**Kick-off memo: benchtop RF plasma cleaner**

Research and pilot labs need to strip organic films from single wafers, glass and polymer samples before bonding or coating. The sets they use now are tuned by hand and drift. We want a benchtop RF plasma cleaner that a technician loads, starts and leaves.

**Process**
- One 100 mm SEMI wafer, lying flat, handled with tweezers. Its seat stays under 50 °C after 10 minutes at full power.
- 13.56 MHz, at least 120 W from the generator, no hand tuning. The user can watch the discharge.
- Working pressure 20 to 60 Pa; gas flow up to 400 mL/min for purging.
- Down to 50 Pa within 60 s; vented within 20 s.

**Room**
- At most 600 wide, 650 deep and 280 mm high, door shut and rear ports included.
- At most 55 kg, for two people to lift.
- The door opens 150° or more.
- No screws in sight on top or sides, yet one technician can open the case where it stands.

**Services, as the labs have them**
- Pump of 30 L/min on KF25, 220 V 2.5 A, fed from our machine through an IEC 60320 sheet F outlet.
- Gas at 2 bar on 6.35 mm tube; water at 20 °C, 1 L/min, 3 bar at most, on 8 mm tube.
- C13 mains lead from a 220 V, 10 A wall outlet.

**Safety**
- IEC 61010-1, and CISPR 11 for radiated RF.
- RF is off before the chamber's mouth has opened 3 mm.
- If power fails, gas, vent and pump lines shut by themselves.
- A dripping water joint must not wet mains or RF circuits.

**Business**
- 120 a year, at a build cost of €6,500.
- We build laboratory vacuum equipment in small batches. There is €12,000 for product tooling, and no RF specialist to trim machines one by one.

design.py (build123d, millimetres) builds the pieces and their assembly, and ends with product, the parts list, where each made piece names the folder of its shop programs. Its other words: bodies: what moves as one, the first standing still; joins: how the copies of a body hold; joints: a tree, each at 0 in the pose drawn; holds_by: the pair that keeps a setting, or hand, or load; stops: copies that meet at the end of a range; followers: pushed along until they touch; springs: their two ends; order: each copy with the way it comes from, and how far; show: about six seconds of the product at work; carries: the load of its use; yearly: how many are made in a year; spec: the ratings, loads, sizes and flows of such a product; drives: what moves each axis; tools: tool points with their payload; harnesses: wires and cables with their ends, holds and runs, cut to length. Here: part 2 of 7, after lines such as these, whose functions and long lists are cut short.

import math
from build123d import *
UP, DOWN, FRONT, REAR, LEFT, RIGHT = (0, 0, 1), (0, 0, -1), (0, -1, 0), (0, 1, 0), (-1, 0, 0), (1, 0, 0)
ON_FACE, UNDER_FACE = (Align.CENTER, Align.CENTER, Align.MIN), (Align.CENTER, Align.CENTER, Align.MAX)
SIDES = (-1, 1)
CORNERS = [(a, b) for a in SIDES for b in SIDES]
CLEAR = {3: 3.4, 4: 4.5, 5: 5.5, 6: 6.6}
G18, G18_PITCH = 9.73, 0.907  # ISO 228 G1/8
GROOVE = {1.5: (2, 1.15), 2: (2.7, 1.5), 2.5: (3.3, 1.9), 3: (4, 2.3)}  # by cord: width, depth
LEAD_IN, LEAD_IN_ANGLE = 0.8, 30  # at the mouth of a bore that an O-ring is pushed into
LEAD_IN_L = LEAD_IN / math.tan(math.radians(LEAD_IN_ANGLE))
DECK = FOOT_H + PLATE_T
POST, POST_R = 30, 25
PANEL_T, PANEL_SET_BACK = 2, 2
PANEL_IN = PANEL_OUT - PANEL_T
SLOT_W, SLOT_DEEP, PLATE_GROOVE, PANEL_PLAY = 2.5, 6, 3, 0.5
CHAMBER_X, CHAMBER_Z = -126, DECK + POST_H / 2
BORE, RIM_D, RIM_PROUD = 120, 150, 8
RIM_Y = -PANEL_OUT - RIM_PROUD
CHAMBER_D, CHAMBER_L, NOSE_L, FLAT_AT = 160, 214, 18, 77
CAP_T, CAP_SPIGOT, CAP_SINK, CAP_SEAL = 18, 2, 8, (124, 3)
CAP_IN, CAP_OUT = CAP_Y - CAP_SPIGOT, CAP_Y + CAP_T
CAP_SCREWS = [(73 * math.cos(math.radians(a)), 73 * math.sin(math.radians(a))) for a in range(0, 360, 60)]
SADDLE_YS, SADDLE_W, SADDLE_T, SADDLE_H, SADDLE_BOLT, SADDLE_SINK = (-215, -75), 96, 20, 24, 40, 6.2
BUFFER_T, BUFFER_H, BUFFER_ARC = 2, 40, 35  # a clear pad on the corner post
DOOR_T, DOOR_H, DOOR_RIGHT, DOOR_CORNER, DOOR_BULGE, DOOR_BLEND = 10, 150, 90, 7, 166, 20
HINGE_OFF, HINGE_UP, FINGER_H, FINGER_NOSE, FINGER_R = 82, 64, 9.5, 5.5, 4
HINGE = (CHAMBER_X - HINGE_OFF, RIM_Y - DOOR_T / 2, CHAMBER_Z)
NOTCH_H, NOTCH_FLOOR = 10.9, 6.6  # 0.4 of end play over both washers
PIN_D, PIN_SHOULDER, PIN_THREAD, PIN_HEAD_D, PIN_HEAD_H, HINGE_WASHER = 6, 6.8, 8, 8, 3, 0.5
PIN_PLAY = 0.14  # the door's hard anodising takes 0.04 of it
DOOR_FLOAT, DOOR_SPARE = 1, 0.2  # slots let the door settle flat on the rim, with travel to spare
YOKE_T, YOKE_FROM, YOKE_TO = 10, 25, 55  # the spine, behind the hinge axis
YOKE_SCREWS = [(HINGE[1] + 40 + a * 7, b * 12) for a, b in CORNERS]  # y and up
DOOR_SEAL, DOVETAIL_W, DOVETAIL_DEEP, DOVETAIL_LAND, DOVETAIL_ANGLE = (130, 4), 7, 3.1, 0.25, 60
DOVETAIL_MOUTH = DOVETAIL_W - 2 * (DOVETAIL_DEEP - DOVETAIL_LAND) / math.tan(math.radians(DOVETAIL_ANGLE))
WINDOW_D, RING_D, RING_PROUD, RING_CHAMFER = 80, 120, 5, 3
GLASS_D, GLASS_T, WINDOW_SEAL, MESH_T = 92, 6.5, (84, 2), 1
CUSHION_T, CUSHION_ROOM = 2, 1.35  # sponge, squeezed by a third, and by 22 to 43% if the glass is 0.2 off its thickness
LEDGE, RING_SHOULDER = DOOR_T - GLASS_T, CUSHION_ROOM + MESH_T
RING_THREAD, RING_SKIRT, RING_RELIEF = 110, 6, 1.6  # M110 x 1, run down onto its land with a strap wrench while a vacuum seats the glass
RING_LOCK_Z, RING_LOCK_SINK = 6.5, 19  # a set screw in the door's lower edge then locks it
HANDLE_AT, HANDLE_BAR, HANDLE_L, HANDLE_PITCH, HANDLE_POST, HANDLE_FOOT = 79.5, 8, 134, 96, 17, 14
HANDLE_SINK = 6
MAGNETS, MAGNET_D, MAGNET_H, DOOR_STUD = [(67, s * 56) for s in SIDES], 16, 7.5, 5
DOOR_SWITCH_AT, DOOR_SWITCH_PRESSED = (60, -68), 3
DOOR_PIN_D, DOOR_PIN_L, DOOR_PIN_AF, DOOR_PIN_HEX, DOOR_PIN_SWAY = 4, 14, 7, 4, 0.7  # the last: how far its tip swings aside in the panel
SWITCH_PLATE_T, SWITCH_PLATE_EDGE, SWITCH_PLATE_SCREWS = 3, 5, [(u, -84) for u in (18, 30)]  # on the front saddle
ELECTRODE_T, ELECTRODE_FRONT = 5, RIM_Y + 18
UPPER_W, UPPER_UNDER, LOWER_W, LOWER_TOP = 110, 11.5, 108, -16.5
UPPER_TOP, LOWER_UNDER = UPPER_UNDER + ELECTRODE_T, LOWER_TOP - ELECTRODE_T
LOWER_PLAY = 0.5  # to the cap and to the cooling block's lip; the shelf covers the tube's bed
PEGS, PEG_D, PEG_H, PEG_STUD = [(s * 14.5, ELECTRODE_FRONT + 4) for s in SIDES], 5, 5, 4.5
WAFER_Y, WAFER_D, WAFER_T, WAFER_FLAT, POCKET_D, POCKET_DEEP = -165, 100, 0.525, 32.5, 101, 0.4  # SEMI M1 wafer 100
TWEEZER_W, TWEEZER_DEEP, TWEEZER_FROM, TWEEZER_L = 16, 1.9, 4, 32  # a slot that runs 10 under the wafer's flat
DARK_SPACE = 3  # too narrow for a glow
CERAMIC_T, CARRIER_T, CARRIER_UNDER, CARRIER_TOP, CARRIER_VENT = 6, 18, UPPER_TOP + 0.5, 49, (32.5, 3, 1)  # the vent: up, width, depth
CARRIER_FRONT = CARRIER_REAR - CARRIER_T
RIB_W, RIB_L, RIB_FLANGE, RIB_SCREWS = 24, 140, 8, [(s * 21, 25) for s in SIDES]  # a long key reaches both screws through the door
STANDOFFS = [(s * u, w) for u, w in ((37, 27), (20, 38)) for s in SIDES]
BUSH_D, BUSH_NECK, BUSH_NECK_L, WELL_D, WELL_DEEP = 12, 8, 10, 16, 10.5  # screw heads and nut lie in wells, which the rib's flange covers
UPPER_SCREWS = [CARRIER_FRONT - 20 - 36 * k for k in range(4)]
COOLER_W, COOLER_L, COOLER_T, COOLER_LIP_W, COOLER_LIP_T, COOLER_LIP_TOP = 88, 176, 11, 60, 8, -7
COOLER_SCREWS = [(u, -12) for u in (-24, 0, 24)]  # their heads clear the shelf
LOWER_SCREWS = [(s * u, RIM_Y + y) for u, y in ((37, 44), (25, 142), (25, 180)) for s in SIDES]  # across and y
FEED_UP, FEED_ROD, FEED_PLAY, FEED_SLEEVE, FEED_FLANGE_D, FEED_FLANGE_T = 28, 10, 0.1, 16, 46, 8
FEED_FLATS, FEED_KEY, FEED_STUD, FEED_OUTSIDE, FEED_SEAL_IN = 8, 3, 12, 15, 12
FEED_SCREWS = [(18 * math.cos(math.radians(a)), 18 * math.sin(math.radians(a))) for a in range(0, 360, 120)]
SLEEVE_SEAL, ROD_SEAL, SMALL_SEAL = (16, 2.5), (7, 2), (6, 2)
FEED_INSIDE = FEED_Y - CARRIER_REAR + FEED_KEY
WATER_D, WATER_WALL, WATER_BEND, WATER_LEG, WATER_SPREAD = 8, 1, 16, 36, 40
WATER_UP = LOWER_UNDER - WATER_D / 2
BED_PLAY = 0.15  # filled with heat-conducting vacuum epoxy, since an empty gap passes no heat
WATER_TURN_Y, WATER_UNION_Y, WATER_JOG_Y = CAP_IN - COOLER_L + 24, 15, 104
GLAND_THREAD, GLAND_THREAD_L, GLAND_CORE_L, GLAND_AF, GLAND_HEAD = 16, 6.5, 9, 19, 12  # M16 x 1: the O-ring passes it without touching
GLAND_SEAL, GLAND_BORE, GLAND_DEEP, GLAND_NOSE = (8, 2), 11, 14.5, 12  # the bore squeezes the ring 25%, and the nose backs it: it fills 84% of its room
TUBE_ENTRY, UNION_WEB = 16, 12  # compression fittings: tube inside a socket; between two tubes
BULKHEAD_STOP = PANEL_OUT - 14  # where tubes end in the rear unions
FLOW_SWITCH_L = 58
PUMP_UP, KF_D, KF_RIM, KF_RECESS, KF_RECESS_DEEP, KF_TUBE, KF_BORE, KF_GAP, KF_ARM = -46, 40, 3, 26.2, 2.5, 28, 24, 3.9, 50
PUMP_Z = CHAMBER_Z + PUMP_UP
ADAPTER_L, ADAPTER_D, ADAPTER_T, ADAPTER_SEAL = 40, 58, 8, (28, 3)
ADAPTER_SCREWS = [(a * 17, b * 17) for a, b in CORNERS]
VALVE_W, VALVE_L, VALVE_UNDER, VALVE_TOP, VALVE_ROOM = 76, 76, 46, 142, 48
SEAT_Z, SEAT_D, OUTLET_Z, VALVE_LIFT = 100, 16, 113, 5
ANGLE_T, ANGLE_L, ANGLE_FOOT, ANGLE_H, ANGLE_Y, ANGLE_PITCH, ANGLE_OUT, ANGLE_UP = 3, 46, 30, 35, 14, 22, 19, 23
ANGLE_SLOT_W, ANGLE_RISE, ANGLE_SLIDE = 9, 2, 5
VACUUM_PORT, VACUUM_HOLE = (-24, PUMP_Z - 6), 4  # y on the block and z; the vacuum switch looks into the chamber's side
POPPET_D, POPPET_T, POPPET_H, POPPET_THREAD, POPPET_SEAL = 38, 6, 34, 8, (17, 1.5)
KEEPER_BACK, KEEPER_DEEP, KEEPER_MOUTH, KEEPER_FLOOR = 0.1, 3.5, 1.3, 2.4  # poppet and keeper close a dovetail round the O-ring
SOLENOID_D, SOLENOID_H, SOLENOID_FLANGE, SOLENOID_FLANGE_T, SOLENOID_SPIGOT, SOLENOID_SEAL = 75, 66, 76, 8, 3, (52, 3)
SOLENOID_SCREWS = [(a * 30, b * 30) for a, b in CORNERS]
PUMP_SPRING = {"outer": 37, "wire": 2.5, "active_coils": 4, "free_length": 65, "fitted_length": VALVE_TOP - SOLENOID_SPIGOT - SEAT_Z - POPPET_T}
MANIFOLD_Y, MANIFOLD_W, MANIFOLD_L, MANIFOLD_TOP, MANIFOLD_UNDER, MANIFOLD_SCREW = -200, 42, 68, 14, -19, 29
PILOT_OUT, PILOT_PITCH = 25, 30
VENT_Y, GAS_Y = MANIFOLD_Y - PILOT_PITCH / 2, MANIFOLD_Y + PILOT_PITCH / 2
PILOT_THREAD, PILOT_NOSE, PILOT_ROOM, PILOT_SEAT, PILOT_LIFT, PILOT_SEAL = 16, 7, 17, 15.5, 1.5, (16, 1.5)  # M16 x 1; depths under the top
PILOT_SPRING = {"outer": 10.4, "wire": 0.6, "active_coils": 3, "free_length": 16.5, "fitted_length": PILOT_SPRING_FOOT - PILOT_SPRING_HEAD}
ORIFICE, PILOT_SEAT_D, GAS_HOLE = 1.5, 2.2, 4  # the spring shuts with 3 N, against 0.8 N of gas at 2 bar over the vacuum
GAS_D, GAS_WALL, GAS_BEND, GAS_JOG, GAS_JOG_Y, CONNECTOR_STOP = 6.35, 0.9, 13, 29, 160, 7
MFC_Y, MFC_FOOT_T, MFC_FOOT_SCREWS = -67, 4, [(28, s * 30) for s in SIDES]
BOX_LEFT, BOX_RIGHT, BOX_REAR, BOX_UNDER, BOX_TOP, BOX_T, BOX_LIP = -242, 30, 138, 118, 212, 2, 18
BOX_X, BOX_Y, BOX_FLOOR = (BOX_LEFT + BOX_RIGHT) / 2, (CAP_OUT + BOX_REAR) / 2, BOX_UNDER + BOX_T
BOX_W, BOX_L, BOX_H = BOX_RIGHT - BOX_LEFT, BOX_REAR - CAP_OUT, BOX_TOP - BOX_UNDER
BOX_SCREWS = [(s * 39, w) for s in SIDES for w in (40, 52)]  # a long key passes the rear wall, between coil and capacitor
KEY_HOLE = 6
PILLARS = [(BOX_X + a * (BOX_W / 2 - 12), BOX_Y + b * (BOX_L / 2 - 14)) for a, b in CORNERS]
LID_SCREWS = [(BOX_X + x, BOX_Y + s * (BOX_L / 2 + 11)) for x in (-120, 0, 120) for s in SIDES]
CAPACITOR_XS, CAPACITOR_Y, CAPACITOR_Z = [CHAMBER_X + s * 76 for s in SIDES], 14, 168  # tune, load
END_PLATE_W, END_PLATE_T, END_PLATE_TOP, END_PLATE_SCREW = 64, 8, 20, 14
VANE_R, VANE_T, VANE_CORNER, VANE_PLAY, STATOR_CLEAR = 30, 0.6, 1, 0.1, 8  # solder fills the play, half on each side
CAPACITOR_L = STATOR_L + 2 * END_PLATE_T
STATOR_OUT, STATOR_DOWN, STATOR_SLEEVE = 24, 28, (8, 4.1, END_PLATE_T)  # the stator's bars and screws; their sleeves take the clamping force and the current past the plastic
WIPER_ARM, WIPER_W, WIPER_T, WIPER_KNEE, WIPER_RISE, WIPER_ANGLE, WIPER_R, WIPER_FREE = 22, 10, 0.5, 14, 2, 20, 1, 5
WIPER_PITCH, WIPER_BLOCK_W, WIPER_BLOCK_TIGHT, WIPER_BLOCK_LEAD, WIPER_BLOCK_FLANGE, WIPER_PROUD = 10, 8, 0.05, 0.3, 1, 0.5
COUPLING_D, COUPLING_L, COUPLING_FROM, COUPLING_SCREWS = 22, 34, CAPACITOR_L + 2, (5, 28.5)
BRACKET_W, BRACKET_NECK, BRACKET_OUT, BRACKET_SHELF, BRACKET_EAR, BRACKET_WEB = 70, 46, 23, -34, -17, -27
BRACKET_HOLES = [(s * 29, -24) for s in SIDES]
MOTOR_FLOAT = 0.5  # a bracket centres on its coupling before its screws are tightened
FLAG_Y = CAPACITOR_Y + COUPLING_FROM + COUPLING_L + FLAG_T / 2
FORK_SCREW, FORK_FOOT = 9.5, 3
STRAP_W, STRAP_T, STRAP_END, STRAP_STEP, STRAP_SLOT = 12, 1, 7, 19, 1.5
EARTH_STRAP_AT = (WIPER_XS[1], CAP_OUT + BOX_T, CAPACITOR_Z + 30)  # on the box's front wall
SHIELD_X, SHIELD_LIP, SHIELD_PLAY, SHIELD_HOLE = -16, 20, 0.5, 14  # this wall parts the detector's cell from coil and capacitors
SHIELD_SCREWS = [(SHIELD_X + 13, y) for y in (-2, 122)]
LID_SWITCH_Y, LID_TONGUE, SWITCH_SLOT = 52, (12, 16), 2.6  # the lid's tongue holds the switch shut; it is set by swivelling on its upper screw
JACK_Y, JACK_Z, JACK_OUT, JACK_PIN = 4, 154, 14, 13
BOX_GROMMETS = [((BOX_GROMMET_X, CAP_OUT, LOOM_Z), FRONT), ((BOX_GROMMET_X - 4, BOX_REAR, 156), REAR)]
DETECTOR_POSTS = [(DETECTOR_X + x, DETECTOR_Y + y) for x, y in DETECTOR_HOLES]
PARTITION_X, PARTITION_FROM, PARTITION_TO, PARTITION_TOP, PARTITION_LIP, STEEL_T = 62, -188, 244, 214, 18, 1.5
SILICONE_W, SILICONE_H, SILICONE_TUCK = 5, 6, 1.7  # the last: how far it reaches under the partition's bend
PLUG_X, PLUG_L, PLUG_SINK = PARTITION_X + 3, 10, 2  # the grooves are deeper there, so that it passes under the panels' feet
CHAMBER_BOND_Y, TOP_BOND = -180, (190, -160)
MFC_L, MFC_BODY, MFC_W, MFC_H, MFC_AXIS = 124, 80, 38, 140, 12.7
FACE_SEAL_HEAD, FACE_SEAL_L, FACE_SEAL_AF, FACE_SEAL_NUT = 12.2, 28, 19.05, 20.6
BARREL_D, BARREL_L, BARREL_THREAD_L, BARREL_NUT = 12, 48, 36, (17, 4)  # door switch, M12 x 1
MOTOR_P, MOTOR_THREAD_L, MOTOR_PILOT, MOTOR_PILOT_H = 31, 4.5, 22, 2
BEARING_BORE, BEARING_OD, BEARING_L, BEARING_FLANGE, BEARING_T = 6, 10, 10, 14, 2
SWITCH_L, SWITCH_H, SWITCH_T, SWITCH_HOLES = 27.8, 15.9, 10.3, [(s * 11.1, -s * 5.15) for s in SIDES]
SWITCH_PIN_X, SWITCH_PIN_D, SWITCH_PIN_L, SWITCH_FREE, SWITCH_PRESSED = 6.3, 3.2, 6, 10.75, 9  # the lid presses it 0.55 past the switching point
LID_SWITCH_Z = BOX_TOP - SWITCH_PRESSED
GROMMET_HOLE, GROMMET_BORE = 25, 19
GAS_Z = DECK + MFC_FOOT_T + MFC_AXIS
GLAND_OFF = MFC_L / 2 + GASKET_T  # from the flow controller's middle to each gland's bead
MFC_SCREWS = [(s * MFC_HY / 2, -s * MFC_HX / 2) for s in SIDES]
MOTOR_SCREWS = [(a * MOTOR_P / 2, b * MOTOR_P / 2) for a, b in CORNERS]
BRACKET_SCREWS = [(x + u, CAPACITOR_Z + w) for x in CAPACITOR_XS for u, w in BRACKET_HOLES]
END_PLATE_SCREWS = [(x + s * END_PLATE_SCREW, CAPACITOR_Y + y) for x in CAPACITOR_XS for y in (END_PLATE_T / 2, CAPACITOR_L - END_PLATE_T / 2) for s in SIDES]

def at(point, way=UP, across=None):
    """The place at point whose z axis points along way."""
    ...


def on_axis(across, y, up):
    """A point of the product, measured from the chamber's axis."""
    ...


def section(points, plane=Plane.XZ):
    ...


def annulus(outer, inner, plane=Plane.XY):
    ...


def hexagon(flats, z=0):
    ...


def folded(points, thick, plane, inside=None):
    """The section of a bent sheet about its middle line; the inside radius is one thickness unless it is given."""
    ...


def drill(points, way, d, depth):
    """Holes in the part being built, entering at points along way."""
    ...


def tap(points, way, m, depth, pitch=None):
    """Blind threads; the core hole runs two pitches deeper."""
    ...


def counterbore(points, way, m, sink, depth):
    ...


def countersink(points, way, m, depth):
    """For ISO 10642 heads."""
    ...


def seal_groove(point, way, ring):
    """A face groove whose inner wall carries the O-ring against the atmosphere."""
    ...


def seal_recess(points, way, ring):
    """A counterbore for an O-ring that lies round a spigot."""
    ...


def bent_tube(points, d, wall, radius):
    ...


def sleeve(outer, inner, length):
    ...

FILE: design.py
def make_groove_plug():
    """Silicone round a panel's foot, with a heel that meets the bead. Origin: over the groove's middle, level with the base; y points inward."""
    with BuildPart() as plug:
        Box(PLUG_L, SLOT_W, PLATE_GROOVE + PLUG_SINK, align=UNDER_FACE)
        with Locations((0, PANEL_T / 2, 0)):
            Box(PLUG_L, PANEL_IN - PARTITION_TO, SILICONE_H, align=(Align.CENTER, Align.MIN, Align.MIN))
        Box(2 * PLUG_L, PANEL_T, PLATE_GROOVE, align=UNDER_FACE, mode=Mode.SUBTRACT)
    return plug.part


# Chamber and electrodes


def make_chamber():
    """Origin: the middle of the rim's face."""
    bore, rim, body = BORE / 2, RIM_D / 2, CHAMBER_D / 2
    with BuildPart() as chamber:
        revolve(section([(bore, 0.5), (bore + 0.5, 0), (rim - 1, 0), (rim, 1), (rim, NOSE_L), (body, NOSE_L), (body, CHAMBER_L), (bore + 0.5, CHAMBER_L), (bore, CHAMBER_L - 0.5)], Plane.XY), Axis.Y)
        flat_end = MANIFOLD_Y + MANIFOLD_L / 2 + 4 - RIM_Y
        with Locations(*[(s * body, flat_end / 2, 0) for s in SIDES]):
            Box(2 * (body - FLAT_AT), flat_end, CHAMBER_D, mode=Mode.SUBTRACT)  # seats of yoke and manifold
        tap([(u, CHAMBER_L, w) for u, w in CAP_SCREWS], FRONT, 5, 11.5)
        tap([(-FLAT_AT, y - RIM_Y, w) for y, w in YOKE_SCREWS], RIGHT, 5, 11.5)
        tap([(-FLAT_AT, CHAMBER_BOND_Y - RIM_Y, 0)], RIGHT, 4, 9.5)
        tap([(FLAT_AT, MANIFOLD_Y + s * MANIFOLD_SCREW - RIM_Y, 0) for s in SIDES], LEFT, 4, 9.5)
        drill([(FLAT_AT, y - RIM_Y, 0) for y in (VENT_Y, GAS_Y)], LEFT, GAS_HOLE, FLAT_AT)
        tap([(0, y - RIM_Y, -body) for y in SADDLE_YS], UP, 6, 14)
    return chamber.part


def make_rear_cap():
    """Origin: the middle of the face that seals on the chamber."""
    spigot, r = BORE / 2 - 0.1, CHAMBER_D / 2
    with BuildPart() as cap:
        revolve(section([(0, -CAP_SPIGOT), (spigot, -CAP_SPIGOT), (spigot, 0), (r, 0), (r, CAP_T), (0, CAP_T)], Plane.XY), Axis.Y)
        seal_groove((0, 0, 0), REAR, CAP_SEAL)
        counterbore([(u, CAP_T, w) for u, w in CAP_SCREWS], FRONT, 5, CAP_SINK, CAP_T)
        through = CAP_T + CAP_SPIGOT
        drill([(0, CAP_T, PUMP_UP)], FRONT, KF_BORE, through)
        drill([(0, CAP_T, FEED_UP)], FRONT, FEED_SLEEVE, through)
        seal_recess([(0, CAP_T, FEED_UP)], FRONT, SLEEVE_SEAL)
        glands = [(s * WATER_LEG, CAP_T, WATER_UP) for s in SIDES]
        drill(glands, FRONT, WATER_D + 0.2, through)
        drill(glands, FRONT, GLAND_BORE, GLAND_DEEP)  # finish bored
        drill(glands, FRONT, GLAND_THREAD - 1, GLAND_CORE_L)
        drill(glands, FRONT, GLAND_THREAD, GLAND_THREAD_L + 1)
        with Locations(*[at((u, y - GLAND_CORE_L, w), FRONT) for u, y, w in glands]):
            Cone(GLAND_BORE / 2 + LEAD_IN, GLAND_BORE / 2, LEAD_IN_L, align=ON_FACE, mode=Mode.SUBTRACT)
        tap([(u, CAP_T, up + w) for up, screws in ((PUMP_UP, ADAPTER_SCREWS), (FEED_UP, FEED_SCREWS), (0, BOX_SCREWS)) for u, w in screws], FRONT, 4, 9.5)
        tap([(u, -CAP_SPIGOT, w) for u, w in STANDOFFS + COOLER_SCREWS], REAR, 4, 10.5)
    return cap.part


def make_saddle():
    with BuildPart() as saddle:
        with BuildSketch(Plane.XZ):
            Rectangle(SADDLE_W, SADDLE_H, align=(Align.CENTER, Align.MIN))
            with Locations((0, CHAMBER_Z - DECK)):
                Circle(CHAMBER_D / 2, mode=Mode.SUBTRACT)
        extrude(amount=SADDLE_T / 2, both=True)
        counterbore([(0, 0, 0)], UP, 6, SADDLE_SINK, SADDLE_H)
        tap([(s * SADDLE_BOLT, 0, 0) for s in SIDES], UP, 6, 12)
        tap([(u, -SADDLE_T / 2, CHAMBER_Z - DECK + w) for u, w in SWITCH_PLATE_SCREWS], REAR, 4, 8.5)
    return saddle.part


def make_upper_electrode():
    """The live plate. Origin: the middle of its lower front edge."""
    with BuildPart() as plate:
        with BuildSketch():
            RectangleRounded(UPPER_W, CAP_IN - DARK_SPACE - ELECTRODE_FRONT, 2, align=(Align.CENTER, Align.MIN))
        extrude(amount=ELECTRODE_T)
        countersink([(0, y - ELECTRODE_FRONT, 0) for y in UPPER_SCREWS], UP, 4, ELECTRODE_T)
    return plate.part


def carrier_outline(under):
    """It keeps a dark space from the wall, and grows toward the front."""
    with BuildSketch(Plane.XZ) as outline:
        Circle(BORE / 2 - DARK_SPACE)
        with Locations((0, under)):
            Rectangle(BORE, CARRIER_TOP - under, align=(Align.CENTER, Align.MIN), mode=Mode.INTERSECT)
        fillet(outline.vertices(), 2)
    return outline.sketch


def make_electrode_rib():
    """It stays on the live plate and comes out with it. Origin: the chamber's axis on the carrier's front face."""
    with BuildPart() as rib:
        extrude(carrier_outline(UPPER_TOP), RIB_L)
        with BuildSketch() as plan:
            Rectangle(BORE, RIB_FLANGE, align=(Align.CENTER, Align.MAX))
            Rectangle(RIB_W, RIB_L, align=(Align.CENTER, Align.MAX))
            fillet([corner for corner in plan.vertices() if abs(corner.X) < RIB_W and corner.Y < 0], 4.2)
        extrude(amount=BORE, mode=Mode.INTERSECT)
        drill([(u, 0, w) for u, w in RIB_SCREWS], FRONT, CLEAR[5], RIB_FLANGE)
        tap([(0, y - CARRIER_FRONT, UPPER_TOP) for y in UPPER_SCREWS], UP, 4, 9)
    return rib.part


def make_electrode_carrier():
    """Origin: the chamber's axis on its rear face."""
    vent_up, vent_w, vent_deep = CARRIER_VENT
    with BuildPart() as carrier:
        extrude(carrier_outline(CARRIER_UNDER), CARRIER_T)
        drill([(u, -CARRIER_T, w) for u, w in [*STANDOFFS, (0, FEED_UP)]], REAR, WELL_D, WELL_DEEP)
        drill([(u, 0, w) for u, w in STANDOFFS], FRONT, BUSH_NECK + 0.4, CARRIER_T)
        drill([(0, 0, FEED_UP)], FRONT, CLEAR[6], CARRIER_T)
        drill([(u, 0, w) for u, w in RIB_SCREWS], FRONT, 5, CARRIER_T)  # M5 through
        with BuildSketch(Plane.XZ):  # this slot keys the rod, and vents the room round it
            with Locations((0, CARRIER_UNDER)):
                SlotCenterToCenter(2 * (FEED_UP - CARRIER_UNDER) + FEED_FLATS, FEED_FLATS + FEED_PLAY, rotation=90)
        extrude(amount=FEED_KEY, mode=Mode.SUBTRACT)
        with Locations((0, -CARRIER_T, vent_up)):
            Box(BORE, 2 * vent_deep, vent_w, mode=Mode.SUBTRACT)
    return carrier.part


def make_carrier_ceramic():
    """Ground on both faces; it also hides the feedthrough's sleeve from the plasma. Origin: the chamber's axis on the cap's inner face."""
    with BuildPart() as ceramic:
        extrude(carrier_outline(CARRIER_UNDER), CERAMIC_T)
        drill([(u, 0, w) for u, w in STANDOFFS], FRONT, BUSH_NECK + 1, CERAMIC_T)
        drill([(0, 0, FEED_UP)], FRONT, FEED_ROD + 0.5, CERAMIC_T)
    return ceramic.part


def make_standoff_bush():
    with BuildPart() as bush:
        extrude(annulus(BUSH_D, 4.3), DARK_SPACE)
        extrude(annulus(BUSH_NECK, 4.3), -BUSH_NECK_L)
    return bush.part


def make_feedthrough_insulator():
    """Its own screws hold it on its O-ring, and the rod seals in its bore, so no contact is clamped through it. Origin: the flange's face on the cap."""
    bore, r, tip = FEED_ROD / 2, (FEED_SLEEVE - FEED_PLAY) / 2, 0.3 - CAP_T - CAP_SPIGOT
    with BuildPart() as insulator:
        revolve(section([(bore, FEED_FLANGE_T), (FEED_FLANGE_D / 2, FEED_FLANGE_T), (FEED_FLANGE_D / 2, 0), (r, 0), (r, tip + 0.5), (r - 0.5, tip), (bore + LEAD_IN, tip), (bore, tip + LEAD_IN_L)]), Axis.Z)
        drill([(x, y, 0) for x, y in FEED_SCREWS], UP, CLEAR[4], FEED_FLANGE_T)
    return insulator.part


def make_feedthrough_rod():
    """A nut draws its shoulder onto the carrier; the strap lies on a flat of its outer end. Origin: level with the insulator's outer face."""
    r, groove, tip = (FEED_ROD - FEED_PLAY) / 2, ROD_SEAL[0] / 2, -FEED_INSIDE - FEED_STUD
    near, far = (s * GROOVE[ROD_SEAL[1]][0] / 2 - FEED_SEAL_IN for s in SIDES)
    with BuildPart() as rod:
        revolve(section([(0, tip), (2.3, tip), (3, tip + 0.7), (3, -FEED_INSIDE), (r, -FEED_INSIDE), (r, near), (groove, near), (groove, far), (r, far),
                         (r, FEED_OUTSIDE - 0.5), (r - 0.5, FEED_OUTSIDE), (0, FEED_OUTSIDE)]), Axis.Z)
        with Locations(*[(s * FEED_FLATS, 0, -FEED_INSIDE) for s in SIDES]):
            Box(FEED_FLATS, FEED_ROD, FEED_KEY + 1, align=ON_FACE, mode=Mode.SUBTRACT)
        with Locations(*[(0, s * FEED_FLATS, FEED_OUTSIDE) for s in SIDES]):
            Box(FEED_ROD, FEED_FLATS, STRAP_W + 1, align=UNDER_FACE, mode=Mode.SUBTRACT)
        drill([(0, -r, FEED_OUTSIDE - STRAP_W / 2)], REAR, 4, FEED_ROD)  # M4 through
    return rod.part


def make_lower_electrode():
    """The earthed sample shelf, which comes out through the door after the live plate. Origin: the middle of its upper front edge."""
    length = CAP_IN - LOWER_PLAY - ELECTRODE_FRONT
    with BuildPart() as plate:
        with BuildSketch():
            RectangleRounded(LOWER_W, length, 2, align=(Align.CENTER, Align.MIN))
            with Locations((0, length)):
                Rectangle(COOLER_LIP_W + 2 * LOWER_PLAY, 2 * COOLER_LIP_T, mode=Mode.SUBTRACT)
        extrude(amount=-ELECTRODE_T)
        drill([(0, WAFER_Y - ELECTRODE_FRONT, 0)], DOWN, POCKET_D, POCKET_DEEP)  # wafer pocket 100
        with BuildSketch():
            with Locations((0, TWEEZER_FROM)):
                RectangleRounded(TWEEZER_W, TWEEZER_L, 3.5, align=(Align.CENTER, Align.MIN))
        extrude(amount=-TWEEZER_DEEP, mode=Mode.SUBTRACT)
        drill([(u, y - ELECTRODE_FRONT, 0) for u, y in PEGS], DOWN, 3, ELECTRODE_T)  # M3 through
        countersink([(u, y - ELECTRODE_FRONT, 0) for u, y in LOWER_SCREWS], DOWN, 4, ELECTRODE_T)
    return plate.part


def make_peg():
    r = PEG_D / 2
    with BuildPart() as peg:
        revolve(section([(0, -PEG_STUD), (1.1, -PEG_STUD), (1.5, 0.4 - PEG_STUD), (1.5, -1), (1.1, -1), (1.1, 0), (r, 0), (r, PEG_H - 0.5), (r - 0.5, PEG_H), (0, PEG_H)]), Axis.Z)
    return peg.part


def cooling_path(origin_y, z):
    """The middle line of the U-tube."""
    turn, end = WATER_TURN_Y - origin_y, WATER_UNION_Y - UNION_WEB / 2 - origin_y
    return [(-WATER_LEG, end, z), (-WATER_LEG, turn, z), (WATER_LEG, turn, z), (WATER_LEG, end, z)]


def make_cooling_block():
    """Origin: the chamber's axis on the cap's inner face."""
    with BuildPart() as block:
        under = LOWER_UNDER - COOLER_T
        outline = [(0, under), (0, COOLER_LIP_TOP), (-COOLER_LIP_T, COOLER_LIP_TOP), (-COOLER_LIP_T, LOWER_UNDER), (-COOLER_L, LOWER_UNDER), (-COOLER_L, under)]
        extrude(section(outline, Plane.YZ), COOLER_W / 2, both=True)
        with Locations(*[(s * COOLER_W / 2, 0, LOWER_UNDER) for s in SIDES]):
            Box(COOLER_W - COOLER_LIP_W, 2 * COOLER_LIP_T, BORE, align=ON_FACE, mode=Mode.SUBTRACT)  # the lip stands between the tube's legs
        points = cooling_path(CAP_IN, WATER_UP)
        with BuildLine() as path:
            FilletPolyline(*points, radius=WATER_BEND)
        with BuildSketch(Plane(at(points[0], FRONT))) as bed:
            with Locations((0, WATER_D / 2)):
                SlotCenterToCenter(WATER_D, WATER_D + 2 * BED_PLAY, rotation=90)
        sweep(bed.sketch, path.wire(), mode=Mode.SUBTRACT)
        drill([(u, 0, w) for u, w in COOLER_SCREWS], FRONT, CLEAR[4], COOLER_LIP_T)
        drill([(u, y - CAP_IN, LOWER_UNDER) for u, y in LOWER_SCREWS], DOWN, 4, COOLER_T)  # M4 through
    return block.part


def make_cooling_tube():  # one piece, so that no water joint lies in the vacuum
    return bent_tube(cooling_path(CAP_IN, 0), WATER_D, WATER_WALL, WATER_BEND)


def make_gland_nut():
    bore, r, nose = WATER_D / 2 + 0.1, GLAND_THREAD / 2, GLAND_BORE / 2 - 0.1
    with BuildPart() as nut:
        extrude(hexagon(GLAND_AF), GLAND_HEAD)
        revolve(section([(0, 0), (r - 0.7, 0), (r - 0.7, -2), (r, -2), (r, 0.6 - GLAND_THREAD_L), (r - 0.6, -GLAND_THREAD_L), (nose, -GLAND_THREAD_L), (nose, -GLAND_NOSE), (0, -GLAND_NOSE)]), Axis.Z)
        Hole(bore)
    return nut.part


def water_path(side):
    """The middle line of the feed pipe (left) or the return pipe (right), which ends at the flow switch."""
    start, end = WATER_UNION_Y + UNION_WEB / 2, BULKHEAD_STOP - FLOW_SWITCH_L * (side > 0)
    jog = WATER_JOG_Y - start
    return [(0, 0, 0), (0, jog, 0), (side * WATER_SPREAD, jog + WATER_SPREAD, 0), (side * WATER_SPREAD, end - start, 0)]


def make_water_feed_pipe():
    return bent_tube(water_path(-1), WATER_D, WATER_WALL, WATER_BEND)


def make_water_return_pipe():
    return bent_tube(water_path(1), WATER_D, WATER_WALL, WATER_BEND)


# Door; it lies with z = 0 on its sealing face, z outward and y up


def make_hinge_yoke():
    """Origin: the middle of the hinge axis. Only its two fingers show."""
    outer, inner = HINGE_UP + FINGER_H / 2, HINGE_UP - FINGER_H / 2
    with BuildPart() as yoke:
        with BuildSketch(Plane.YZ) as outline:
            with Locations((-FINGER_NOSE, 0)):
                Rectangle(YOKE_TO + FINGER_NOSE, 2 * outer, align=(Align.MIN, Align.CENTER))
            chamfer(outline.vertices().group_by(Axis.X)[-1], 18)
            RectangleRounded(2 * YOKE_FROM, 2 * inner, 6, mode=Mode.SUBTRACT)
        extrude(amount=YOKE_T / 2, both=True)
        fillet(yoke.edges().filter_by(Axis.Z).group_by(Axis.Y)[0], FINGER_R)
        for s in SIDES:
            drill([(0, 0, s * outer)], (0, 0, -s), 4, FINGER_H)  # M4 through
        drill([(-YOKE_T / 2, y - HINGE[1], w) for y, w in YOKE_SCREWS], RIGHT, CLEAR[5], YOKE_T)
    return yoke.part


def make_door_switch_plate():
    """Origin: the chamber's axis, level with the front saddle's face."""
    (u, w), r = DOOR_SWITCH_AT, BARREL_NUT[0] / 2 + 1
    left, under = (v - SWITCH_PLATE_EDGE for v in SWITCH_PLATE_SCREWS[0])
    with BuildPart() as plate:
        with BuildSketch() as outline:
            with Locations((left, under)):
                Rectangle(u + r - left, w + r - under, align=Align.MIN)
            Circle(CHAMBER_D / 2 + 1, mode=Mode.SUBTRACT)
            fillet(outline.vertices(), 2)
        extrude(amount=SWITCH_PLATE_T)
        drill([(x, y, 0) for x, y in SWITCH_PLATE_SCREWS], UP, CLEAR[4], SWITCH_PLATE_T)
        drill([(u, w, 0)], UP, BARREL_D + 0.2, SWITCH_PLATE_T)
    return plate.part


def make_door_pin():
    """It passes the panel and presses the door switch. Origin: its shoulder on the door."""
    r = DOOR_PIN_D / 2
    with BuildPart() as pin:
        extrude(hexagon(DOOR_PIN_AF), -DOOR_PIN_HEX)
        revolve(section([(0, DOOR_STUD), (1.5, DOOR_STUD), (2, DOOR_STUD - 0.5), (2, 1.2), (1.55, 1.2), (1.55, 0), (r, 0), (r, 0.8 - DOOR_PIN_L), (r - 0.8, -DOOR_PIN_L), (0, -DOOR_PIN_L)]), Axis.Z)
    return pin.part


def make_door():
    left, ring = -HINGE_OFF - DOOR_T / 2, sum(DOOR_SEAL) / 2
    with BuildPart() as door:
        with BuildSketch() as outline:
            with Locations((-HINGE_OFF, 0)):
                Rectangle(DOOR_RIGHT + HINGE_OFF, DOOR_H, align=(Align.MIN, Align.CENTER))
            fillet(outline.vertices().group_by(Axis.X)[-1], DOOR_CORNER)
            with BuildSketch():
                Circle(DOOR_BULGE / 2)
                Rectangle(BORE, 2 * DOOR_BULGE, mode=Mode.INTERSECT)
            fillet(outline.vertices().filter_by_position(Axis.X, -BORE / 2, BORE / 2), DOOR_BLEND)
        extrude(amount=DOOR_T)
        with Locations(at((-HINGE_OFF, 0, DOOR_T / 2), REAR)):
            Cylinder(DOOR_T / 2, DOOR_H)  # the hinge edge is half round
        with Locations(*[(left, s * HINGE_UP, 0) for s in SIDES]):
            Box(DOOR_T + 2 * NOTCH_FLOOR, NOTCH_H, 3 * DOOR_T, mode=Mode.SUBTRACT)
        with BuildSketch(*[Plane.XZ.offset(s * DOOR_H / 2) for s in SIDES]):
            with Locations((-HINGE_OFF, (DOOR_T - DOOR_FLOAT) / 2 + DOOR_SPARE)):
                SlotCenterToCenter(DOOR_FLOAT, PIN_D, rotation=90)
        extrude(amount=DOOR_H / 2 - HINGE_UP, both=True, mode=Mode.SUBTRACT)
        thread = RING_THREAD / 2
        revolve(section([(0, 0), (WINDOW_D / 2, 0), (WINDOW_D / 2, LEDGE), (thread + 0.2, LEDGE), (thread + 0.2, LEDGE + RING_RELIEF), (thread, LEDGE + RING_RELIEF), (thread, DOOR_T), (0, DOOR_T)]), Axis.Z, mode=Mode.SUBTRACT)
        seal_groove((0, 0, LEDGE), DOWN, WINDOW_SEAL)
        flank = [(DOVETAIL_MOUTH / 2, 0), (DOVETAIL_MOUTH / 2, DOVETAIL_LAND), (DOVETAIL_W / 2, DOVETAIL_DEEP)]
        revolve(section([(ring + s * r, z) for s in SIDES for r, z in flank[::-s]]), Axis.Z, mode=Mode.SUBTRACT)
        drill([(0, -ring, 0)], UP, DOVETAIL_W + 1, DOVETAIL_DEEP)  # where the dovetail cutter goes in and the ring is picked out
        counterbore([(HANDLE_AT, s * HANDLE_PITCH / 2, 0) for s in SIDES], UP, 4, HANDLE_SINK, DOOR_T)
        tap([(u, w, 0) for u, w in [*MAGNETS, DOOR_SWITCH_AT]], UP, 4, DOOR_STUD + 1.2)
        drill([(0, -DOOR_BULGE / 2, RING_LOCK_Z)], REAR, 3, (DOOR_BULGE - RING_THREAD) / 2 + 1)  # M3 through, for the ring's lock screw
        drill([(0, -DOOR_BULGE / 2, RING_LOCK_Z)], REAR, CLEAR[3], RING_LOCK_SINK)
    return door.part


def make_hinge_pin():
    """A shoulder screw. Origin: the shoulder's face on the finger."""
    r, head, top = (PIN_D - PIN_PLAY) / 2, PIN_HEAD_D / 2, PIN_SHOULDER + PIN_HEAD_H
    with BuildPart() as pin:
        revolve(section([(0, -PIN_THREAD), (1.5, -PIN_THREAD), (2, 0.5 - PIN_THREAD), (2, -1.2), (1.55, -1.2), (1.55, 0), (r, 0), (r, PIN_SHOULDER), (head, PIN_SHOULDER),
                         (head, top - 0.3), (head - 0.3, top), (0, top)]), Axis.Z)
        with Locations((0, 0, top)):
            Box(PIN_HEAD_D, 1, 1.2, align=UNDER_FACE, mode=Mode.SUBTRACT)  # driver slot
    return pin.part


def make_window_ring():
    """Origin: its face on the door."""
    bore, pocket, thread, r = WINDOW_D / 2, GLASS_D / 2 + 0.3, RING_THREAD / 2, RING_D / 2
    with BuildPart() as ring:
        revolve(section([(bore, RING_SHOULDER), (pocket, RING_SHOULDER), (pocket, -RING_SKIRT), (thread - 0.7, -RING_SKIRT), (thread, 0.7 - RING_SKIRT), (thread, -RING_RELIEF),
                         (thread - 0.8, -RING_RELIEF), (thread - 0.8, 0), (r, 0), (r, RING_PROUD - 0.8), (r - 0.8, RING_PROUD), (bore + RING_CHAMFER, RING_PROUD), (bore, RING_SHOULDER + 0.4)]), Axis.Z)
    return ring.part


def make_window():
    with BuildPart() as window:
        Cylinder(GLASS_D / 2, GLASS_T, align=ON_FACE)
    return window.part


def make_window_cushion():  # drawn at its free thickness
    return sleeve(GLASS_D, WINDOW_D + 2, CUSHION_T)


def make_window_mesh():
    """The RF screen: a mesh laminated between two hard-coated sheets, which can be wiped and also guard the glass.

    Its busbar is bonded to the ring's bare shoulder, so it turns with the ring, and the ring bears on a bare land of the door.
    """
    with BuildPart() as mesh:
        Cylinder(GLASS_D / 2, MESH_T, align=UNDER_FACE)
    return mesh.part


def make_door_buffer():
    """Origin: the centre of the post's round."""
    with BuildPart() as buffer:
        with BuildSketch(Plane.XZ):
            with Locations((POST_R, 0)):
                Rectangle(BUFFER_T, BUFFER_H, align=(Align.MIN, Align.CENTER))
        revolve(axis=Axis.Z, revolution_arc=BUFFER_ARC)
    return buffer.part


def make_handle_bar():
    with BuildPart() as bar:
        Box(HANDLE_BAR, HANDLE_L, HANDLE_BAR, align=ON_FACE)
        tap([(0, s * HANDLE_PITCH / 2, 0) for s in SIDES], UP, 4, 5.1)
    return bar.part


def make_handle_post():
    bore, foot = CLEAR[4] / 2, HANDLE_FOOT / 2
    with BuildPart() as post:
        revolve(section([(bore, 0), (foot, 0), (foot, 1), (HANDLE_BAR / 2 - 0.25, 9), (HANDLE_BAR / 2 - 0.25, HANDLE_POST), (bore, HANDLE_POST)]), Axis.Z)
    return post.part


# Pump line and gas


def make_kf_adapter():
    """A bolted foot with an ISO 2861 KF25 flange. Origin: the foot's sealing face."""
    bore, tube, rim = KF_BORE / 2, KF_TUBE / 2, KF_D / 2
    back = ADAPTER_L - KF_RIM - (rim - tube) * math.tan(math.radians(15))
    with BuildPart() as adapter:
        revolve(section([(bore, 0), (ADAPTER_D / 2, 0), (ADAPTER_D / 2, ADAPTER_T), (tube, ADAPTER_T), (tube, back), (rim, ADAPTER_L - KF_RIM), (rim, ADAPTER_L),
                         (KF_RECESS / 2, ADAPTER_L), (KF_RECESS / 2, ADAPTER_L - KF_RECESS_DEEP), (bore, ADAPTER_L - KF_RECESS_DEEP)]), Axis.Z)
        seal_groove((0, 0, 0), UP, ADAPTER_SEAL)
        drill([(x, y, 0) for x, y in ADAPTER_SCREWS], UP, CLEAR[4], ADAPTER_T)
    return adapter.part


def make_valve_block():
    """The chamber opens under the seat, the pump above it. Origin: on the base, under its middle."""
    top, end, side = VALVE_TOP - DECK, VALVE_L / 2, VALVE_W / 2
    with BuildPart() as block:
        with Locations((0, 0, top)):
            Box(VALVE_W, VALVE_L, VALVE_TOP - VALVE_UNDER, align=UNDER_FACE)
        drill([(0, 0, top)], DOWN, VALVE_ROOM, VALVE_TOP - SEAT_Z)
        drill([(0, 0, top)], DOWN, SEAT_D, VALVE_TOP - PUMP_Z)
        drill([(0, -end, PUMP_Z - DECK)], REAR, KF_BORE, end + SEAT_D / 2 + 2)
        drill([(0, end, OUTLET_Z - DECK)], FRONT, KF_BORE, end)
        seal_groove((0, 0, top), DOWN, SOLENOID_SEAL)
        tap([(x, y, top) for x, y in SOLENOID_SCREWS], DOWN, 4, 9.5)
        tap([(x, -end, PUMP_Z - DECK + z) for x, z in ADAPTER_SCREWS], REAR, 4, 9.5)
        tap([(x, end, OUTLET_Z - DECK + z) for x, z in ADAPTER_SCREWS], FRONT, 4, 9.5)
        for a, b in CORNERS:
            tap([(a * side, ANGLE_Y + b * ANGLE_PITCH / 2, ANGLE_UP)], (-a, 0, 0), 6, 12)
        port = [(side, VACUUM_PORT[0], VACUUM_PORT[1] - DECK)]
        tap(port, LEFT, G18, 8.5, G18_PITCH)
        drill(port, LEFT, VACUUM_HOLE, side)
    return block.part


def angle_line():
    half = ANGLE_T / 2
    return [(-ANGLE_FOOT, half), (-half, half), (-half, ANGLE_H)]

def make_valve_angle():
    """Origin: on the base, in the plane of the block's side."""
    with BuildPart() as angle:
        extrude(folded(angle_line(), ANGLE_T, Plane.XZ), ANGLE_L / 2, both=True)
        for face, travel, turn in ((at((-ANGLE_OUT, 0, 0), UP, REAR), ANGLE_SLIDE, 0), (at((0, 0, ANGLE_UP), LEFT), ANGLE_RISE, 90)):
            with BuildSketch(Plane(face)):
                with GridLocations(ANGLE_PITCH, 0, 2, 1):
                    SlotCenterToCenter(travel, ANGLE_SLOT_W, rotation=turn)
            extrude(amount=ANGLE_T, mode=Mode.SUBTRACT)
    return angle.part


def poppet_flank(side):
    """The inner (-1) or the outer (1) flank of the dovetail, from its mouth up."""
    ring = sum(POPPET_SEAL) / 2
    return [(ring + side * KEEPER_MOUTH / 2, 2 * KEEPER_BACK), (ring + side * KEEPER_FLOOR / 2, GROOVE[POPPET_SEAL[1]][1] - 0.2)]


def make_poppet():
    (mouth, _), (floor, _) = poppet_flank(1)
    pilot, deep = poppet_flank(-1)[1][0] + 0.03, GROOVE[POPPET_SEAL[1]][1]
    guide, top = PUMP_SPRING["outer"] / 2 - PUMP_SPRING["wire"] - 0.5, POPPET_H + POPPET_THREAD
    with BuildPart() as poppet:
        revolve(section([(0, 0), (POPPET_D / 2, 0), (POPPET_D / 2, POPPET_T), (guide, POPPET_T), (guide, POPPET_T + 4), (4, POPPET_T + 4), (4, POPPET_H),
                         (1.9, POPPET_H), (1.9, POPPET_H + 1.5), (2.5, POPPET_H + 1.5), (2.5, top - 0.6), (1.9, top), (0, top)]), Axis.Z)
        revolve(section([(0, 0), (mouth, 0), *poppet_flank(1), (floor, deep), (pilot, deep), (pilot, KEEPER_DEEP), (0, KEEPER_DEEP)]), Axis.Z, mode=Mode.SUBTRACT)
        tap([(0, 0, KEEPER_DEEP)], UP, 3, 6)
    return poppet.part


def make_seal_keeper():
    """Its rim is the dovetail's inner flank."""
    (mouth, _), (floor, _) = poppet_flank(-1)
    with BuildPart() as keeper:
        revolve(section([(0, KEEPER_BACK), (mouth, KEEPER_BACK), *poppet_flank(-1), (floor, KEEPER_DEEP), (0, KEEPER_DEEP)]), Axis.Z)
        countersink([(0, 0, KEEPER_BACK)], UP, 3, KEEPER_DEEP)
    return keeper.part


def coil_spring(spring):
    return sleeve(spring["outer"], spring["outer"] - 2 * spring["wire"], spring["fitted_length"])


def make_pump_valve_spring():
    return coil_spring(PUMP_SPRING)


def make_pilot_spring():
    return coil_spring(PILOT_SPRING)


def make_gas_manifold():
    """Bodies and seats of the vent and gas valves. Origin: the middle of its face on the chamber."""
    ys = [s * PILOT_PITCH / 2 for s in SIDES]
    with BuildPart() as manifold:
        with Locations((MANIFOLD_W / 2, 0, MANIFOLD_UNDER)):
            Box(MANIFOLD_W, MANIFOLD_L, MANIFOLD_TOP - MANIFOLD_UNDER, align=ON_FACE)
        mouths = [(PILOT_OUT, y, MANIFOLD_TOP) for y in ys]
        drill(mouths, DOWN, PILOT_THREAD - 1, PILOT_ROOM)
        drill(mouths, DOWN, PILOT_THREAD, PILOT_NOSE + 1.5)
        seal_recess(mouths, DOWN, PILOT_SEAL)
        with Locations(*[(PILOT_OUT, y, MANIFOLD_TOP - PILOT_ROOM) for y in ys]):
            Cylinder(PILOT_SEAT_D / 2, PILOT_ROOM - PILOT_SEAT, align=ON_FACE)  # raised seats
        drill(mouths, DOWN, ORIFICE, MANIFOLD_TOP - MANIFOLD_UNDER)
        tap([(PILOT_OUT, y, MANIFOLD_UNDER) for y in ys], UP, G18, 8.5, G18_PITCH)
        drill([(0, y, 0) for y in ys], RIGHT, GAS_HOLE, PILOT_OUT - 6)
        for y in ys:
            seal_groove((0, y, 0), RIGHT, SMALL_SEAL)
        drill([(0, s * MANIFOLD_SCREW, 0) for s in SIDES], RIGHT, CLEAR[4], MANIFOLD_W)
    return manifold.part


def make_flow_controller_foot():
    with BuildPart() as foot:
        with BuildSketch():
            with Locations((-MFC_W / 2, 0)):
                RectangleRounded(MFC_W + 17, MFC_BODY + 4, 3, align=(Align.MIN, Align.CENTER))
        extrude(amount=MFC_FOOT_T)
        countersink([(x, y, 0) for x, y in MFC_SCREWS], UP, 4, MFC_FOOT_T)
        drill([(x, y, 0) for x, y in MFC_FOOT_SCREWS], UP, CLEAR[4], MFC_FOOT_T)
    return foot.part


def gas_feed_path():
    start = MFC_Y + GLAND_OFF + FACE_SEAL_L
    jog = GAS_JOG_Y - start
    return [(0, 0, 0), (0, jog, 0), (GAS_JOG, jog + GAS_JOG, 0), (GAS_JOG, BULKHEAD_STOP - start, 0)]


def make_gas_feed_pipe():
    return bent_tube(gas_feed_path(), GAS_D, GAS_WALL, GAS_BEND)


def gas_elbow_path():
    run = GAS_Y - (MFC_Y - GLAND_OFF - FACE_SEAL_L)
    return [(0, 0, 0), (0, run, 0), (0, run, CHAMBER_Z + MANIFOLD_UNDER - CONNECTOR_STOP - GAS_Z)]


def make_gas_elbow_pipe():
    return bent_tube(gas_elbow_path(), GAS_D, GAS_WALL, GAS_BEND)


# Matching network; a capacitor's pieces lie with z along its shaft and y up


def box_lines():
    """The middle lines of the box's sections across and along the machine."""
    half = BOX_T / 2
    x, y, lip = BOX_W / 2 - half, BOX_L / 2 - half, BOX_L / 2 + BOX_LIP
    return [(-x, BOX_H), (-x, half), (x, half), (x, BOX_H)], [(-lip, BOX_H - half), (-y, BOX_H - half), (-y, half), (y, half), (y, BOX_H - half), (lip, BOX_H - half)]


def make_matching_box():
    """One blank: a floor, four walls and two lips for the lid. Origin: the middle of the underside."""
    half, corner = BOX_T / 2, 2 * BOX_T
    x, y = BOX_W / 2 - half, BOX_L / 2 - half
    across, along = box_lines()

    def local(points):
        return [(px - BOX_X, py - BOX_Y, pz - BOX_UNDER) for px, py, pz in points]

    with BuildPart() as box:
        extrude(folded(across, BOX_T, Plane.XZ), BOX_L / 2 - corner, both=True)
        extrude(folded(along, BOX_T, Plane.YZ), BOX_W / 2 - corner, both=True)
        with Locations(*[(s * x, 0, BOX_H) for s in SIDES]):
            Box(BOX_T, BOX_L - 2 * BOX_T - 1, BOX_H - corner - BOX_T, align=UNDER_FACE)  # the walls close the corners above the reliefs
        with Locations(*[(0, s * y, BOX_H / 2) for s in SIDES]):
            Box(BOX_W, BOX_T, BOX_H - 2 * (corner + BOX_T))
        drill(local([on_axis(0, CAP_OUT, FEED_UP)]), REAR, FEED_FLANGE_D + 4, BOX_T)
        drill(local([on_axis(u, CAP_OUT, w) for u, w in BOX_SCREWS]), REAR, CLEAR[4], BOX_T)
        drill(local([EARTH_STRAP_AT]), FRONT, 5.4, BOX_T)  # clinch nut M4
        drill(local([(EARTH_STRAP_AT[0], BOX_REAR, EARTH_STRAP_AT[2])] + [on_axis(u, BOX_REAR, w) for u, w in BOX_SCREWS]), FRONT, KEY_HOLE, BOX_T)
        drill(local([(px, BOX_REAR, CAPACITOR_Z) for px in CAPACITOR_XS]), FRONT, COUPLING_D + 2, BOX_T)
        drill(local([(px, BOX_REAR, pz) for px, pz in BRACKET_SCREWS]), FRONT, 4.2, BOX_T)  # clinch nuts M3
        drill(local([(BOX_RIGHT, JACK_Y, JACK_Z)]), LEFT, 9.7, BOX_T)  # BNC jack
        pivot, setting = local([(BOX_RIGHT, LID_SWITCH_Y + py, LID_SWITCH_Z + pz) for py, pz in SWITCH_HOLES])
        drill([pivot], LEFT, CLEAR[3], BOX_T)
        with BuildSketch(Plane(at(setting, LEFT, Vector(pivot) - Vector(setting)))):
            SlotCenterToCenter(SWITCH_SLOT, CLEAR[3], rotation=90)
        extrude(amount=BOX_T, mode=Mode.SUBTRACT)
        for place, out in BOX_GROMMETS:
            drill(local([place]), (0, -out[1], 0), GROMMET_HOLE, BOX_T)
        drill(local([(px, py, BOX_UNDER) for px, py in PILLARS + END_PLATE_SCREWS]), UP, CLEAR[4], BOX_T)
        drill(local([(px, py, BOX_UNDER) for px, py in SHIELD_SCREWS + DETECTOR_POSTS]), UP, 4.2, BOX_T)  # clinch parts M3
        drill(local([(px, py, BOX_TOP) for px, py in LID_SCREWS]), DOWN, 4.2, BOX_T)
    return box.part


def make_matching_lid():
    with BuildPart() as lid:
        with BuildSketch():
            RectangleRounded(BOX_W, BOX_L + 2 * BOX_LIP, 3)
            with Locations((BOX_W / 2, LID_SWITCH_Y + SWITCH_PIN_X - BOX_Y)):
                RectangleRounded(2 * LID_TONGUE[0], LID_TONGUE[1], 3)
            with Locations(*[(x - BOX_X, y - BOX_Y) for x, y in LID_SCREWS]):
                Circle(CLEAR[3] / 2, mode=Mode.SUBTRACT)
            with Locations((CHAMBER_X - BOX_X, 0)):
                with GridLocations(10, 36, 7, 3):
                    SlotOverall(28, 3, rotation=90, mode=Mode.SUBTRACT)  # vents over the coil
        extrude(amount=BOX_T)
    return lid.part


def shield_line():
    half = BOX_T / 2
    return [(half, BOX_TOP - BOX_FLOOR - SHIELD_PLAY), (half, half), (SHIELD_LIP, half)]


def make_detector_shield():
    """Origin: on the box's floor, in the middle of its left face."""
    (middle, high), corner = shield_line()[0], 2 * BOX_T
    with BuildPart() as shield:
        extrude(folded(shield_line(), BOX_T, Plane.XZ), BOX_L / 2 - corner - SHIELD_PLAY, both=True)
        with Locations((middle, 0, high)):
            Box(BOX_T, BOX_L - corner - 2 * SHIELD_PLAY, high - corner - BOX_T, align=UNDER_FACE)
        drill([(x - SHIELD_X, y - BOX_Y, 0) for x, y in SHIELD_SCREWS], UP, CLEAR[3], BOX_T)
        drill([(x - SHIELD_X, y - BOX_Y, 0) for x, y in DETECTOR_POSTS[:2]], UP, 6, BOX_T)
        drill([(0, CAPACITOR_Y - BOX_Y, CAPACITOR_Z - STATOR_DOWN - BOX_FLOOR)], RIGHT, SHIELD_HOLE, BOX_T)  # the RF lead passes here
    return shield.part


def bracket_line():
    half = BOX_T / 2
    return [(half, BRACKET_EAR), (half, BRACKET_SHELF - half), (BRACKET_OUT - half, BRACKET_SHELF - half), (BRACKET_OUT - half, BRACKET_NECK / 2)]


def make_motor_bracket():
    """A channel: two ears on the box, a shelf for the light fork and an upright for the motor."""
    taper = [(BRACKET_W / 2, 0), (BRACKET_W / 2, 3 * BOX_T), (BRACKET_NECK / 2, BRACKET_OUT - 3 * BOX_T), (BRACKET_NECK / 2, BRACKET_OUT)]
    with BuildPart() as bracket:
        extrude(folded(bracket_line(), BOX_T, Plane.YZ), BRACKET_W / 2, both=True)
        extrude(section(taper + [(-x, y) for x, y in reversed(taper)], Plane.XY), BRACKET_W, both=True, mode=Mode.INTERSECT)
        with Locations((0, 0, BRACKET_WEB)):
            Box(BRACKET_NECK - 2, 2 * BOX_T, -BRACKET_WEB, align=ON_FACE, mode=Mode.SUBTRACT)  # the flag and a driver pass between the ears
        drill([(u, 0, w) for u, w in BRACKET_HOLES], REAR, 3 + 2 * MOTOR_FLOAT, BOX_T)
        drill([(0, BRACKET_OUT, 0)], FRONT, MOTOR_PILOT + 0.2, BOX_T)
        drill([(u, BRACKET_OUT, w) for u, w in MOTOR_SCREWS], FRONT, CLEAR[3], BOX_T)
        drill([(s * FORK_SCREW, FLAG_Y - BOX_REAR, BRACKET_SHELF) for s in SIDES], DOWN, CLEAR[3], BOX_T)
    return bracket.part


def wiper_foot(width, z=0):
    """A slot's outline round both of the wiper's screws."""
    with BuildSketch(Plane.XY.offset(z)) as foot:
        with Locations((-WIPER_ARM, WIPER_PITCH / 2)):
            SlotCenterToCenter(WIPER_PITCH, width, rotation=90)
    return foot.sketch


def make_end_plate():
    under = BOX_FLOOR - CAPACITOR_Z
    with BuildPart() as plate:
        with BuildSketch() as outline:
            with Locations((0, under)):
                Rectangle(END_PLATE_W, END_PLATE_TOP - under, align=(Align.CENTER, Align.MIN))
            fillet(outline.vertices().group_by(Axis.Y)[-1], 10)
        extrude(amount=END_PLATE_T)
        drill([(0, 0, 0)], UP, BEARING_OD, END_PLATE_T)  # reamed H7
        drill([(s * STATOR_OUT, -STATOR_DOWN, 0) for s in SIDES], UP, STATOR_SLEEVE[0], END_PLATE_T)  # reamed H7
        extrude(wiper_foot(WIPER_BLOCK_W), END_PLATE_T, mode=Mode.SUBTRACT)
        tap([(s * END_PLATE_SCREW, under, END_PLATE_T / 2) for s in SIDES], REAR, 4, 11.5)
    return plate.part


def vane_places(vanes, stator=False):
    """The middles of a rotor's vanes from the front, or of a stator's, which has one more; both are centred between the end plates."""
    count, air = vanes[0] + stator, vanes[1]
    return [CAPACITOR_L / 2 + (k - (count - 1) / 2) * 2 * (VANE_T + air) for k in range(count)]


def vane_grooves(places, d, root):
    """Grooves round the bar being built."""
    width = VANE_T + VANE_PLAY
    ring = sleeve(d + 2, root, width)
    with Locations(*[(0, 0, z - width / 2) for z in places]):
        add(ring, mode=Mode.SUBTRACT)
